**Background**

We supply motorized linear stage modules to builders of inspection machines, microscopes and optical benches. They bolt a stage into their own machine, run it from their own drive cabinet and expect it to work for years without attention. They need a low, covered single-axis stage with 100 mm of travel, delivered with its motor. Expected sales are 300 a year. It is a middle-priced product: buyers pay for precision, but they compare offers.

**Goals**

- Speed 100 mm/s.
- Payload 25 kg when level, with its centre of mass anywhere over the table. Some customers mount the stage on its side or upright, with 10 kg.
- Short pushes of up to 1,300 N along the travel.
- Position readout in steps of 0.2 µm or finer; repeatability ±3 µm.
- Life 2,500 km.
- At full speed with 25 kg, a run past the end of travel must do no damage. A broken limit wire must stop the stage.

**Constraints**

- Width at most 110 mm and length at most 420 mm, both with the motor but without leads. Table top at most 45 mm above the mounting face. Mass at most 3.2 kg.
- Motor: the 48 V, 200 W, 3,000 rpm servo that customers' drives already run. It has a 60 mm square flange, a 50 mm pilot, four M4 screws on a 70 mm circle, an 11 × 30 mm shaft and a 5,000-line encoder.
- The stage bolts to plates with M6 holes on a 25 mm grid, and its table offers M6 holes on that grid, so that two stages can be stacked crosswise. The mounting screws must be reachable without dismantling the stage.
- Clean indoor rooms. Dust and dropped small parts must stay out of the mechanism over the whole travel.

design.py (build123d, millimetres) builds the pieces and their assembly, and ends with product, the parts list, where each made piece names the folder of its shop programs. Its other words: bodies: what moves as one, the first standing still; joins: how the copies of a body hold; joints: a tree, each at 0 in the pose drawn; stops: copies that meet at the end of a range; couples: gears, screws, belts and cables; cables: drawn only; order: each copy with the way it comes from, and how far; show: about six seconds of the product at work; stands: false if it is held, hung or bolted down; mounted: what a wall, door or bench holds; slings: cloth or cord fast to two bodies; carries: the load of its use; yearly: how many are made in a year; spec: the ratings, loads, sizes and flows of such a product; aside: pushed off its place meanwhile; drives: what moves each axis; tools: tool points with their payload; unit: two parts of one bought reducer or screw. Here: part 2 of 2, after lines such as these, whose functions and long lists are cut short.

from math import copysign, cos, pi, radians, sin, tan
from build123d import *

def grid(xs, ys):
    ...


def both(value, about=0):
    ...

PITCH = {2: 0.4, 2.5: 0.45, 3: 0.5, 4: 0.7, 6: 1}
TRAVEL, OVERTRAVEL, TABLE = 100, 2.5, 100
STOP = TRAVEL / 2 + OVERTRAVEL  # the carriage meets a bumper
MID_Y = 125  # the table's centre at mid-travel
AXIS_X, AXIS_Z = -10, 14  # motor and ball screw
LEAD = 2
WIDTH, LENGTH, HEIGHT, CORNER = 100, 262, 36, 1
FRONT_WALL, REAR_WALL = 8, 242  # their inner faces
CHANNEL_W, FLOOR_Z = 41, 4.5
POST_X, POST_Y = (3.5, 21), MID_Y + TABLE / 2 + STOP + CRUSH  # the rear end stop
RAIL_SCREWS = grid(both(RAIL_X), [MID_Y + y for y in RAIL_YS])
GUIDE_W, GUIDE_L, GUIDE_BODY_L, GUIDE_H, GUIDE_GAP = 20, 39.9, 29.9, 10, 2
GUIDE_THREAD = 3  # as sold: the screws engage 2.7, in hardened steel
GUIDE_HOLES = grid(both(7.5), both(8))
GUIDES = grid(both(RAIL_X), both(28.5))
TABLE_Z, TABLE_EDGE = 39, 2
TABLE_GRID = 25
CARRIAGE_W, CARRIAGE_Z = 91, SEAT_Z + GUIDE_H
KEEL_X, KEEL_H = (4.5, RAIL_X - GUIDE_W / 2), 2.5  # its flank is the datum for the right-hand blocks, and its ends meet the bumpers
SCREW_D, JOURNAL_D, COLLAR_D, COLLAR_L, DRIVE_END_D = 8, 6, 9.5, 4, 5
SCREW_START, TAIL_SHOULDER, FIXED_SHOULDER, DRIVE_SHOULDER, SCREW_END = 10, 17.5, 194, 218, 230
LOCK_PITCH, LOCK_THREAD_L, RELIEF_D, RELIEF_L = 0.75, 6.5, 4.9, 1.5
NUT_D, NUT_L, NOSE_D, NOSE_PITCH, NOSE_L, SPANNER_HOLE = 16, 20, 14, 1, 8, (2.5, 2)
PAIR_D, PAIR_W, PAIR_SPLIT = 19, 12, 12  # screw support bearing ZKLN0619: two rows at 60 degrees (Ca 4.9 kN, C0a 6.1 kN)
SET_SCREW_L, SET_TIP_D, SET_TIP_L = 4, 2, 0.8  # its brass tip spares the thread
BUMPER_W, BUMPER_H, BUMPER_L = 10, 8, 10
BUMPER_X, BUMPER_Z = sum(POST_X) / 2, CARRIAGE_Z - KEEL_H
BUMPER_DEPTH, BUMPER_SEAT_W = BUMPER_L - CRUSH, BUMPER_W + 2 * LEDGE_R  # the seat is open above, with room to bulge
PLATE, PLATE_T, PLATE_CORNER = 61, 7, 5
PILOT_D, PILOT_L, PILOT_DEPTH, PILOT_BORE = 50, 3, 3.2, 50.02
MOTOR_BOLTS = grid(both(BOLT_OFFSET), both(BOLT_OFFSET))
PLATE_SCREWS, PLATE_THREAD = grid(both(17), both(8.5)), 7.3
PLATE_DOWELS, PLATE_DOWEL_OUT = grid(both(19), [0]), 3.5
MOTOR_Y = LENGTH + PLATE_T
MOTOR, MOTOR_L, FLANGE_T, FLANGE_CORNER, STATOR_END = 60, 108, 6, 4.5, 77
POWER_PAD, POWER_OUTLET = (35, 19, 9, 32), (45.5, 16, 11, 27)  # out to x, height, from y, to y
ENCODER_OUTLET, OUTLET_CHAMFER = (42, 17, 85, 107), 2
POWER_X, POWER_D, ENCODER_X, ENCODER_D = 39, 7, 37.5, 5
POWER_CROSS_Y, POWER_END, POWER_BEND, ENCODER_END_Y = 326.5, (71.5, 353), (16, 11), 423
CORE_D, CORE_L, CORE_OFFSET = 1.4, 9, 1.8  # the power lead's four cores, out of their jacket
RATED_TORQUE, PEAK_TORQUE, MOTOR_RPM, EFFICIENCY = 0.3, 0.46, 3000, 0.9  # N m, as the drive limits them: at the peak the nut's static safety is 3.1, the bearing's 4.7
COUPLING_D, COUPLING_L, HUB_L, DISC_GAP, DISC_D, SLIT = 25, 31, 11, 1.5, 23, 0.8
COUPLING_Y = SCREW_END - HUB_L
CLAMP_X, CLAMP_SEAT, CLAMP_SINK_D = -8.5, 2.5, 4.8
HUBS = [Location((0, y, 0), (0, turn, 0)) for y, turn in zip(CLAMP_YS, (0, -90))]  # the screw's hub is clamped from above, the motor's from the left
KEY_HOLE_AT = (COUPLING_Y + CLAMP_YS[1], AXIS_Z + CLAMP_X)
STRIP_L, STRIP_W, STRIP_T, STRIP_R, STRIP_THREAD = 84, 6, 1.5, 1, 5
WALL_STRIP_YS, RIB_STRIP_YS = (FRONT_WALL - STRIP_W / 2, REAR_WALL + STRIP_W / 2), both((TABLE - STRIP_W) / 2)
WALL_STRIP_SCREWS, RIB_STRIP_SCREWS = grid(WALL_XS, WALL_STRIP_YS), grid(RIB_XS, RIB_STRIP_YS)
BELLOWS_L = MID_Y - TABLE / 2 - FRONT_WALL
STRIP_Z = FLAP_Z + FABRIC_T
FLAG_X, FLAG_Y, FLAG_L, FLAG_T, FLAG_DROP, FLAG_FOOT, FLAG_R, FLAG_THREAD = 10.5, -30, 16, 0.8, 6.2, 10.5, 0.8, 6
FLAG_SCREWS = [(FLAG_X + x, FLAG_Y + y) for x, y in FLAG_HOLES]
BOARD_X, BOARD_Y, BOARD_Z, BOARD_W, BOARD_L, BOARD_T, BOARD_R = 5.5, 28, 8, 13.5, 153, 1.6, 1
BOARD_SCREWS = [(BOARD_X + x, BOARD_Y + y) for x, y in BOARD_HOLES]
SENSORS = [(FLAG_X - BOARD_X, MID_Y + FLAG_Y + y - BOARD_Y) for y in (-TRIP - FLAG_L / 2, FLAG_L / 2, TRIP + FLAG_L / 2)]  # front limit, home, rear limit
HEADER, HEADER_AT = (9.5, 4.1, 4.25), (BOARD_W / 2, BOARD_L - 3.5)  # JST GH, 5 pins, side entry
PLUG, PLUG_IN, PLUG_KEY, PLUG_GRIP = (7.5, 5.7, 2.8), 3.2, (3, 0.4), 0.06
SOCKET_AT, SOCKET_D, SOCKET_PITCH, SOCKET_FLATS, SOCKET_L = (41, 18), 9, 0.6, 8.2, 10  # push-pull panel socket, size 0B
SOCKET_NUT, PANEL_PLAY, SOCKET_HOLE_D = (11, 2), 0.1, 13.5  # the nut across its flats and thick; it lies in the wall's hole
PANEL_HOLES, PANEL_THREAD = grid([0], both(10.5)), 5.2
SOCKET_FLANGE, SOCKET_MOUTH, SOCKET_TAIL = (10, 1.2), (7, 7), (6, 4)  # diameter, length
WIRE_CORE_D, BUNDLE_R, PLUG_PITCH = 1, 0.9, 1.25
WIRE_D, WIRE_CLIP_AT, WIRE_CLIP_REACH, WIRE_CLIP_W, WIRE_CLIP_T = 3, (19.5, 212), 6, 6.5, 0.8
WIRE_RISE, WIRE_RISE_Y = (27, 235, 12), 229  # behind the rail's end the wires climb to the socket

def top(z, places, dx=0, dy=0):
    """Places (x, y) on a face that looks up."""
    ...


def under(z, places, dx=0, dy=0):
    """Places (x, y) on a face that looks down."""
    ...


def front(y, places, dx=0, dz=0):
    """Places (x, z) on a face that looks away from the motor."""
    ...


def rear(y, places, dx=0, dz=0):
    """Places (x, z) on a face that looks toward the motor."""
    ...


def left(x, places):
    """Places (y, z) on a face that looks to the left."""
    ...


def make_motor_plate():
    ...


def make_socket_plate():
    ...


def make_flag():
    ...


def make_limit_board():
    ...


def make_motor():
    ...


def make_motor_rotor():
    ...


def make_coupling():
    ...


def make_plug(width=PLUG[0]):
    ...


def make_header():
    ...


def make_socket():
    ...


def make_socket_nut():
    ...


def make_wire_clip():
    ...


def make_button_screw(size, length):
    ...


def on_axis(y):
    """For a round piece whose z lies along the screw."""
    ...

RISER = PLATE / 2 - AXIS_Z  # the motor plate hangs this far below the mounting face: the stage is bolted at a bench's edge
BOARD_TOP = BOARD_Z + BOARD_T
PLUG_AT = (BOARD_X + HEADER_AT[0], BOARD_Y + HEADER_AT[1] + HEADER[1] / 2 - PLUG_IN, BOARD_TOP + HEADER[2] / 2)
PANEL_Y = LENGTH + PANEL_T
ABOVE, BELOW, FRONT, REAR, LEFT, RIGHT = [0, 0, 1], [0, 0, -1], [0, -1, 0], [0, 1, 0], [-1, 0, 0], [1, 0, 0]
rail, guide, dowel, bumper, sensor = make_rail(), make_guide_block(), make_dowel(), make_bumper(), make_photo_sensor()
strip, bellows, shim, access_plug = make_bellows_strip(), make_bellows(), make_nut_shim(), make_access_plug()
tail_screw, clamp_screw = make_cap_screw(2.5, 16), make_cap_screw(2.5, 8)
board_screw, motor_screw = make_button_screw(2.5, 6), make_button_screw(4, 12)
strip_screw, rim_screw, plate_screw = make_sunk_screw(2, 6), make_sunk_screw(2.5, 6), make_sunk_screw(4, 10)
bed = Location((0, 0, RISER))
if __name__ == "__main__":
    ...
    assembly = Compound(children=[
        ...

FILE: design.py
        bed * front(POST_Y + BUMPER_DEPTH, [(BUMPER_X, BUMPER_Z + BUMPER_H / 2)])[0] * bumper,  # Bumper-2
        bed * Location((AXIS_X, COUPLING_Y, AXIS_Z)) * make_coupling(),  # Coupling-1
        *[bed * Location((AXIS_X, COUPLING_Y, AXIS_Z)) * hub * Location((CLAMP_X, 0, CLAMP_SEAT)) * clamp_screw for hub in HUBS],  # Clamp screw
        bed * left(-WIDTH / 2, [KEY_HOLE_AT])[0] * plate_screw,  # Plug screw-1
        bed * Location((AXIS_X, LENGTH, AXIS_Z)) * make_motor_plate(),  # Motor plate-1
        *[bed * at * plate_screw for at in rear(MOTOR_Y - PILOT_DEPTH, PLATE_SCREWS, AXIS_X, AXIS_Z)],  # Plate screw
        *[bed * at * dowel for at in front(LENGTH + PLATE_DOWEL_OUT, PLATE_DOWELS, AXIS_X, AXIS_Z)],  # Plate dowel
        bed * Location((AXIS_X, MOTOR_Y, AXIS_Z)) * make_motor(),  # Motor-1
        bed * on_axis(MOTOR_Y) * make_motor_rotor(),  # Motor rotor-1
        *[bed * at * motor_screw for at in rear(MOTOR_Y + FLANGE_T, MOTOR_BOLTS, AXIS_X, AXIS_Z)],  # Motor screw
        *[bed * at * strip for at in top(STRIP_Z, grid([0], WALL_STRIP_YS)) + top(STRIP_Z, grid([0], RIB_STRIP_YS), dy=MID_Y)],  # Bellows strip
        *[bed * at * strip_screw for at in top(STRIP_Z + STRIP_T, WALL_STRIP_SCREWS) + top(STRIP_Z + STRIP_T, RIB_STRIP_SCREWS, dy=MID_Y)],  # Strip screw
        *[bed * at * bellows for at in top(0, grid([0], (FRONT_WALL, REAR_WALL - BELLOWS_L)))],  # Bellows
        bed * Location((FLAG_X, MID_Y + FLAG_Y, CARRIAGE_Z - KEEL_H)) * make_flag(),  # Flag-1
        *[bed * at * board_screw for at in under(CARRIAGE_Z - KEEL_H - FLAG_T, FLAG_SCREWS, dy=MID_Y)],  # Flag screw
        bed * Location((BOARD_X, BOARD_Y, BOARD_Z)) * make_limit_board(),  # Limit board-1
        *[bed * at * board_screw for at in top(BOARD_TOP, BOARD_SCREWS)],  # Board screw
        *[bed * at * sensor for at in top(BOARD_TOP, SENSORS, BOARD_X, BOARD_Y)],  # Photo sensor
        bed * top(BOARD_TOP, [HEADER_AT], BOARD_X, BOARD_Y)[0] * make_header(),  # Board header-1
        bed * Location(PLUG_AT) * make_plug(),  # Limit plug-1
        bed * rear(LENGTH, [SOCKET_AT])[0] * make_socket_plate(),  # Socket plate-1
        bed * rear(PANEL_Y, [SOCKET_AT])[0] * make_socket(),  # Limit socket-1
        bed * front(LENGTH, [SOCKET_AT])[0] * make_socket_nut(),  # Socket nut-1
        *[bed * at * board_screw for at in rear(PANEL_Y, PANEL_HOLES, *SOCKET_AT)],  # Socket screw
        bed * Location((*WIRE_CLIP_AT, FLOOR_Z)) * make_wire_clip(),  # Wire clip-1
        bed * Location((*WIRE_CLIP_AT, FLOOR_Z + 2 * WIRE_CLIP_T)) * make_button_screw(3, 5),  # Clip screw-1
    ])


def copies(name, last, first=1):
    return [f"{name}-{k}" for k in range(first, last + 1)]


def put(names, way, travel):
    return {"put": [names] if isinstance(names, str) else names, "from": way, "travel": travel}


def made(folder, material="aluminium 6061-T6", finish="black anodised", **more):
    return {"folder": folder, "material": material, "finish": finish, **more}


def fastener(name):
    return {"bought": name, "finish": "stainless steel"}


def thread(male, d, pitch, start, end):
    return {"male": male, "d": d, "pitch": pitch, "from": start, "to": end}


def along(x, y, z, way=REAR):
    return ["frame", [x, y, RISER + z], way]


def limit_wire(pin, colour):
    """From its place in the plug, through the clip in a round bundle, to its contact of the socket."""
    u, v = (BUNDLE_R * f(radians(180 - 72 * pin)) for f in (cos, sin))
    x, z = WIRE_CLIP_AT[0] + WIRE_CLIP_REACH + u, FLOOR_Z + WIRE_CLIP_T + WIRE_D / 2 + v
    return {"d": WIRE_CORE_D, "finish": f"{colour} plastic", "through": [
        along(PLUG_AT[0] + (pin - 2) * PLUG_PITCH, PLUG_AT[1] + PLUG[1], PLUG_AT[2]),
        *[along(x, y, z) for y in (*both(WIRE_CLIP_W, WIRE_CLIP_AT[1]), WIRE_RISE_Y)],
        along(WIRE_RISE[0] + u, WIRE_RISE[1] - v, WIRE_RISE[2] - u / 2, [0.5, 0.2, 1]),
        along(SOCKET_AT[0] - SOCKET_NUT[1] + u, REAR_WALL + 1, SOCKET_AT[1] + v, [0.4, 1, 0]),
        along(SOCKET_AT[0] + 2 * u, PANEL_Y - SOCKET_L - SOCKET_TAIL[1], SOCKET_AT[1] + 2 * v)]}


GUIDE = "linear guide MGN9H, rail 210 with two preloaded blocks"
BALL_SCREW = "ground ball screw 8 x 2 C3 with preloaded flangeless nut, M14 x 1 nose, ends machined"
SERVO = "AC brushless servo motor 60 mm, 48 V 200 W, 0.64 N m (1.9 peak), 3000 rpm, shaft 11 x 30, with 5000-line encoder and flying leads"
PAIR = "double-row axial angular contact ball bearing ZKLN0619-2Z 6 x 19 x 12, 60 degrees, preloaded"
THRUST = 2 * pi * EFFICIENCY * 1000 / LEAD  # N for each N m at the screw
COVERED = [f"Rail screw-{k + 1}" for k, (_, y) in enumerate(RAIL_SCREWS) if abs(y - MID_Y) < TABLE / 2]

product = {
    "name": "Ball-screw linear stage, 100 mm travel",
    "yearly": 300,
    "pieces": {
        "Base": made("base"),
        "Rim": made("rim", "aluminium 5052-H32"),
        "Table": made("table"),
        "Carriage": made("carriage"),
        "Nut bracket": made("nut_bracket"),
        "Bearing block": made("bearing_block"),
        "Tail plate": made("tail_plate"),
        "Motor plate": made("motor_plate"),
        "Retainer": made("retainer", "steel C45", "blackened steel"),
        "Spacer": made("spacer", "steel C45", "blackened steel"),
        "Locknut": made("locknut", "steel C45", "blackened steel"),
        "Nut shim": made("nut_shim", "stainless steel 430", "stainless steel"),
        "Socket plate": made("socket_plate", "stainless steel 304", "stainless steel"),
        "Bumper": made("bumper", "TPU", "black rubber"),  # Shore 90 A
        "Access plug": made("access_plug", "TPU", "black rubber"),  # Shore 90 A
        "Bellows": made("bellows", "fabric", "black fabric"),  # polyester coated with polyurethane
        "Bellows strip": made("bellows_strip", "stainless steel 304", "blackened steel"),
        "Flag": made("flag", "stainless steel 304", "stainless steel"),
        "Limit board": made("limit_board", "FR4", "green plastic"),
        "Motor": {"bought": SERVO, "material": "aluminium", "finish": "black paint", "grams": 750},
        "Motor rotor": {"bought": SERVO, "material": "steel", "finish": "steel", "grams": 180},
        "Coupling": {"bought": "double-disc clamp coupling 25 x 31, bores 5 and 11, 2 N m", "material": "aluminium", "finish": "aluminium", "grams": 30,
                     "threads": [thread(False, 2.5, PITCH[2.5], *(list((hub * Location((CLAMP_X, 0, z))).position) for z in (-SLIT / 2, -7))) for hub in HUBS]},
        "Ball screw": {"bought": BALL_SCREW, "material": "steel", "finish": "steel", "grams": 75,
                       "threads": [thread(True, JOURNAL_D, LOCK_PITCH, [0, 0, DRIVE_SHOULDER], [0, 0, DRIVE_SHOULDER - LOCK_THREAD_L])]},
        "Ball nut": {"bought": BALL_SCREW, "material": "steel", "finish": "steel", "grams": 27,
                     "threads": [thread(True, NOSE_D, NOSE_PITCH, [0, 0, 0], [0, 0, -NOSE_L])]},
        "Rail": {"bought": GUIDE, "material": "steel", "finish": "steel", "grams": 80},
        "Guide block": {"bought": GUIDE, "material": "steel", "finish": "steel", "grams": 26,
                        "threads": [thread(False, 3, PITCH[3], [x, y, GUIDE_H], [x, y, GUIDE_H - GUIDE_THREAD]) for x, y in GUIDE_HOLES]},
        "Fixed bearing inner ring": {"bought": PAIR, "material": "steel", "finish": "steel", "grams": 7},
        "Fixed bearing outer ring": {"bought": PAIR, "material": "steel", "finish": "steel", "grams": 13},
        "Tail bearing inner ring": {"bought": "BEARING 686"},
        "Tail bearing outer ring": {"bought": "BEARING 686"},
        "E-clip": {"bought": "DIN6799 4"},
        "Photo sensor": {"bought": "slotted photo interrupter EE-SX1108, 2 mm slot, 5 V 10 mA", "material": "PC", "finish": "black plastic", "grams": 0.1},
        "Board header": {"bought": "JST GH header SM05B-GHS-TB, 5 pins, 1 A", "material": "PA6", "finish": "white plastic", "grams": 0.2},
        "Limit plug": {"bought": "JST GH plug GHR-05V-S, 5 pins, 1 A", "material": "PA6", "finish": "white plastic", "grams": 0.1},
        "Limit socket": {"bought": "push-pull panel socket size 0B, 5 pins, keyed", "material": "brass", "finish": "chrome", "grams": 5,
                         "threads": [thread(True, SOCKET_D, SOCKET_PITCH, [0, 0, 0], [0, 0, -SOCKET_L])]},
        "Socket nut": {"bought": "hexagon nut M9 x 0.6 of the size 0B socket", "material": "brass", "finish": "chrome", "grams": 0.7,
                       "threads": [thread(False, SOCKET_D, SOCKET_PITCH, [0, 0, 0], [0, 0, SOCKET_NUT[1]])]},
        "Wire clip": {"bought": "nylon P-clip for 3 mm cable", "material": "PA6", "finish": "white plastic", "grams": 0.2},
        **dict.fromkeys(("Rail screw", "Guide screw", "Block screw"), fastener("ISO4762 M3x8")),
        **dict.fromkeys(("Plate screw", "Plug screw"), fastener("ISO10642 M4x10")),
        **dict.fromkeys(("Board screw", "Flag screw", "Socket screw"), fastener("ISO7380 M2.5x6")),
        **dict.fromkeys(("Table dowel", "Bracket dowel", "Block dowel", "Plate dowel"), {"bought": "ISO2338 3x10"}),
        "Table screw": fastener("ISO4762 M4x12"),
        "Motor screw": fastener("ISO7380 M4x12"),
        "Tail screw": fastener("ISO4762 M2.5x16"),
        "Clamp screw": fastener("ISO4762 M2.5x8"),
        "Rim screw": fastener("ISO10642 M2.5x6"),
        "Bracket screw": fastener("ISO4762 M3x12"),
        "Strip screw": fastener("ISO10642 M2x6"),
        "Clip screw": fastener("ISO7380 M3x5"),
        "Set screw": {**fastener("brass-tipped hex socket set screw M3 x 4"), "material": "stainless steel", "grams": 0.2,
                      "threads": [thread(True, 3, PITCH[3], [0, 0, 0], [0, 0, SET_TIP_L - SET_SCREW_L])]},
    },
    "bodies": {
        "frame": ["Base-1"],
        "carriage": ["Carriage-1", "Table-1", "Ball nut-1", "Nut bracket-1", "Flag-1", *copies("Guide block", 4), *copies("Guide screw", 16), *copies("Table screw", 6), *copies("Table dowel", 2), *copies("Access plug", 2),
                     *copies("Nut shim", 2), *copies("Bracket screw", 4), *copies("Bracket dowel", 2), *copies("Flag screw", 2), *copies("Bellows strip", 4, 3), *copies("Strip screw", 14, 7)],
        "spindle": ["Ball screw-1", "Motor rotor-1", "Coupling-1", *copies("Clamp screw", 2), "Spacer-1", "Locknut-1", "Set screw-1", "E-clip-1", "Tail bearing inner ring-1", "Fixed bearing inner ring-1"],
    },
    "joins": [
        *[[dowel, "Base-1", "press"] for dowel in copies("Block dowel", 2) + copies("Plate dowel", 2)],
        *[[dowel, "Carriage-1", "press"] for dowel in copies("Table dowel", 2)],
        *[[dowel, "Nut bracket-1", "press"] for dowel in copies("Bracket dowel", 2)],
        ["Coupling-1", "Ball screw-1", "clamp"], ["Coupling-1", "Motor rotor-1", "clamp"],
        ["Bumper-1", "Tail plate-1", "glue"], ["Bumper-2", "Base-1", "glue"],
        *[[plug, "Table-1", "press"] for plug in copies("Access plug", 2)],
        *[[part, "Limit board-1", "solder"] for part in [*copies("Photo sensor", 3), "Board header-1"]],
        ["Limit plug-1", "Board header-1", "press"],  # the plug is held by a thumb latch
    ],
    "joints": [
        {"name": "travel", "type": "slide", "on": "frame", "moves": "carriage", "at": [0, MID_Y, RISER + TABLE_Z], "axis": REAR, "range": [-TRAVEL / 2, TRAVEL / 2]},
        {"name": "screw", "type": "hinge", "on": "frame", "moves": "spindle", "at": [AXIS_X, FIXED_SHOULDER + PAIR_W / 2, RISER + AXIS_Z], "axis": REAR},
    ],
    "couples": [{"follows": "screw", "drive": "travel", "ratio": -360 / LEAD, "between": ["Ball screw-1", "Ball nut-1"], "unit": True}],
    "stops": [{"joint": "travel", "at": -STOP, "between": ["Carriage-1", "Bumper-1"]}, {"joint": "travel", "at": STOP, "between": ["Carriage-1", "Bumper-2"]}],  # the tail plate and the stop post stand behind them
    "slings": [["Bellows-1", "frame", "carriage"], ["Bellows-2", "frame", "carriage"]],  # the pleats open and shut evenly and never draw taut
    # The thrust is for starts, stops and short pushes; the lasting axial load is 10 kg, under which nut and bearing run over 2,500 km.
    "drives": [{"joint": "travel", "by": ["Motor-1", "Motor rotor-1"], "rated": round(RATED_TORQUE * THRUST, -1), "peak": round(PEAK_TORQUE * THRUST, -1), "speed": MOTOR_RPM / 60 * LEAD, "brake": False}],
    "tools": [{"on": "Table-1", "at": [0, MID_Y, RISER + TABLE_Z], "payload_kg": 25}],
    "carries": [{"on": ["Table-1"], "newtons": 250}],
    # Supply rails, all from the servo drive in its own cabinet, which fuses them; its emergency stop cuts the motor bus and shorts the windings.
    #   48 V motor bus, 2.8 A, 4.3 A peak: power lead, 4 x 0.75 mm2 (U, V, W, earth), from the drive's power stage.
    #   5 V, 250 mA: encoder lead, shielded pairs (supply, A, B, index, three Hall signals), to the drive's feedback input.
    #   5 V, 40 mA: limit socket, 5 x 0.08 mm2 to the limit board (supply, front limit, home, rear limit: open collector,
    #   normally closed), to the drive's limit inputs. The socket's shell earths the base through its plate. There is no brake and no fan.
    "cables": [
        {"d": POWER_D, "finish": "black rubber", "through": [
            along(AXIS_X + POWER_X, MOTOR_Y + POWER_OUTLET[3], AXIS_Z), along(AXIS_X + POWER_X, POWER_CROSS_Y - POWER_BEND[0], AXIS_Z),
            along(AXIS_X + POWER_X + POWER_BEND[0], POWER_CROSS_Y, AXIS_Z, RIGHT), along(POWER_END[0] - POWER_BEND[1], POWER_CROSS_Y, AXIS_Z, RIGHT),
            along(POWER_END[0], POWER_CROSS_Y + POWER_BEND[1], AXIS_Z), along(*POWER_END, AXIS_Z)]},
        *[{"d": CORE_D, "finish": "black rubber", "through": [along(x, POWER_END[1], z), along(x, POWER_END[1] + CORE_L, z)]}
          for x, z in grid(both(CORE_OFFSET, POWER_END[0]), both(CORE_OFFSET, AXIS_Z))],
        {"d": ENCODER_D, "finish": "black rubber", "through": [along(AXIS_X + ENCODER_X, MOTOR_Y + ENCODER_OUTLET[3], AXIS_Z), along(AXIS_X + ENCODER_X, ENCODER_END_Y, AXIS_Z)]},
        *[limit_wire(pin, colour) for pin, colour in enumerate(("blue", "yellow", "white", "black", "red"))],
    ],
    # The screws, the retainer and the ball nut's nose (10 N m) go in with medium threadlocker.
    # To grease the screw and the rails, the table and the two strips under it come off, and the bellows are pushed back.
    "order": [
        {"put": ["Base-1"]},
        put(copies("Block dowel", 2), ABOVE, 40),
        put(copies("Plate dowel", 2), REAR, 15),
        put("Bumper-2", ABOVE, 25),
        put(["Rail-1", *copies("Guide block", 2)], ABOVE, 30),
        put(["Rail-2", *copies("Guide block", 4, 3)], ABOVE, 30),
        # a sprung spreader between the rails holds each to its shoulder until all their screws are tight
        put([screw for screw in copies("Rail screw", len(RAIL_SCREWS)) if screw not in COVERED], ABOVE, 35),
        {**put(COVERED, ABOVE, 35), "aside": {f"Guide block-{k + 1}": [0, STOP if y > 0 else -STOP, 0] for k, (_, y) in enumerate(GUIDES)}},
        {"group": "board", "steps": [{"put": ["Limit board-1"]}, put([*copies("Photo sensor", 3), "Board header-1"], ABOVE, 10)]},
        put("@board", ABOVE, 30),
        put(copies("Board screw", 3), ABOVE, 35),
        {"group": "fixed end", "steps": [
            {"put": ["Bearing block-1"]},
            put(["Fixed bearing inner ring-1", "Fixed bearing outer ring-1"], REAR, 20),
            put("Retainer-1", REAR, 10)]},
        {"group": "tail", "steps": [{"put": ["Tail plate-1"]}, put("Bumper-1", REAR, 10)]},
        {"group": "bracket", "steps": [{"put": ["Nut bracket-1"]}, put(copies("Bracket dowel", 2), ABOVE, 15)]},
        {"group": "drive", "steps": [
            {"put": ["Ball screw-1", "Ball nut-1"]},
            put("@bracket", FRONT, 100),
            put("@fixed end", REAR, 45),
            put("Spacer-1", REAR, 30),
            put("Locknut-1", REAR, 20),
            put("Set screw-1", ABOVE, 15),
            put(["Tail bearing inner ring-1", "Tail bearing outer ring-1"], FRONT, 12),
            put("E-clip-1", LEFT, 25),
            put("@tail", FRONT, 25)]},
        put("@drive", ABOVE, 35),
        put(copies("Block screw", 4), ABOVE, 40),
        put(copies("Tail screw", 2), REAR, LENGTH),  # on a long straight driver, through the rear wall
        {"group": "socket", "steps": [{"put": ["Socket plate-1"]}, put("Limit socket-1", REAR, 20), put("Socket nut-1", FRONT, 20)]},
        put("@socket", REAR, 20),  # its five wires and their plug pass through the hole first
        put(copies("Socket screw", 2), REAR, 12),
        {"put": ["Limit plug-1"], "path": [[0, 6, 0], [0, 0, 30]]},
        put("Wire clip-1", ABOVE, 35),
        put("Clip screw-1", ABOVE, 40),
        {"group": "coupling", "steps": [{"put": ["Coupling-1"]}, put("Clamp screw-1", ABOVE, 20), put("Clamp screw-2", LEFT, 20)]},
        put("@coupling", REAR, 45),  # its screws stay loose until each shaft is in
        put("Motor plate-1", REAR, 15),
        put(copies("Plate screw", 4), REAR, 20),
        put(["Motor-1", "Motor rotor-1"], REAR, 35),
        put(copies("Motor screw", 4), REAR, 120),
        put("Plug screw-1", LEFT, 15),  # once the motor's hub is tightened through its hole
        put(copies("Nut shim", 2), ABOVE, 20),  # ground as a pair, within 0.01, to the height from the bracket's ears to the blocks' tops
        {"group": "carriage", "steps": [
            {"put": ["Carriage-1"]},
            put(copies("Table dowel", 2), ABOVE, 15),
            put("Flag-1", BELOW, 10),
            put(copies("Flag screw", 2), BELOW, 20)]},
        put("@carriage", ABOVE, 40),
        put(copies("Guide screw", 16, 9), ABOVE, 30),  # with the keel pressed against the right-hand blocks
        put(copies("Guide screw", 8), ABOVE, 30),  # the left-hand blocks have found their own place
        put(copies("Bracket screw", 4), ABOVE, 35),  # tightened at the motor end, where the screw centres the nut
        put(copies("Bellows", 2), ABOVE, 20),
        put(copies("Bellows strip", 4), ABOVE, 15),
        put(copies("Strip screw", 14), ABOVE, 15),
        put("Rim-1", ABOVE, 15),
        put(copies("Rim screw", 4), ABOVE, 20),
        put("Table-1", ABOVE, 20),
        put(copies("Table screw", 6), ABOVE, 25),
        put(copies("Access plug", 2), ABOVE, 15),  # out again while the stage is bolted down
    ],
    "show": [
        {"move": {"travel": -TRAVEL / 2}, "seconds": 1},
        {"move": {"travel": TRAVEL / 2}, "seconds": 1.8},
        *[{"move": {"travel": TRAVEL / 2 - k * TABLE_GRID}, "seconds": 0.7} for k in (1, 2, 3)],
        {"move": {"travel": 0}, "seconds": 0.9},
    ],
    "stands": False,
    "mounted": ["Base-1"],
    "spec": {
        "grams": 2800,
        "size": [WIDTH, MOTOR_Y + MOTOR_L, PLATE],
        "volts": 48,
        "watts": 200,
        "mates": [["Table-1", "M6"], ["Motor plate-1", "PCD 70"]],
        "loads": [{"on": "Table-1", "newtons": 250, "way": BELOW}, {"on": "Table-1", "newtons": 100, "way": REAR}, {"joint": "travel", "newtons": round(PEAK_TORQUE * THRUST, -1)}],
    },
}
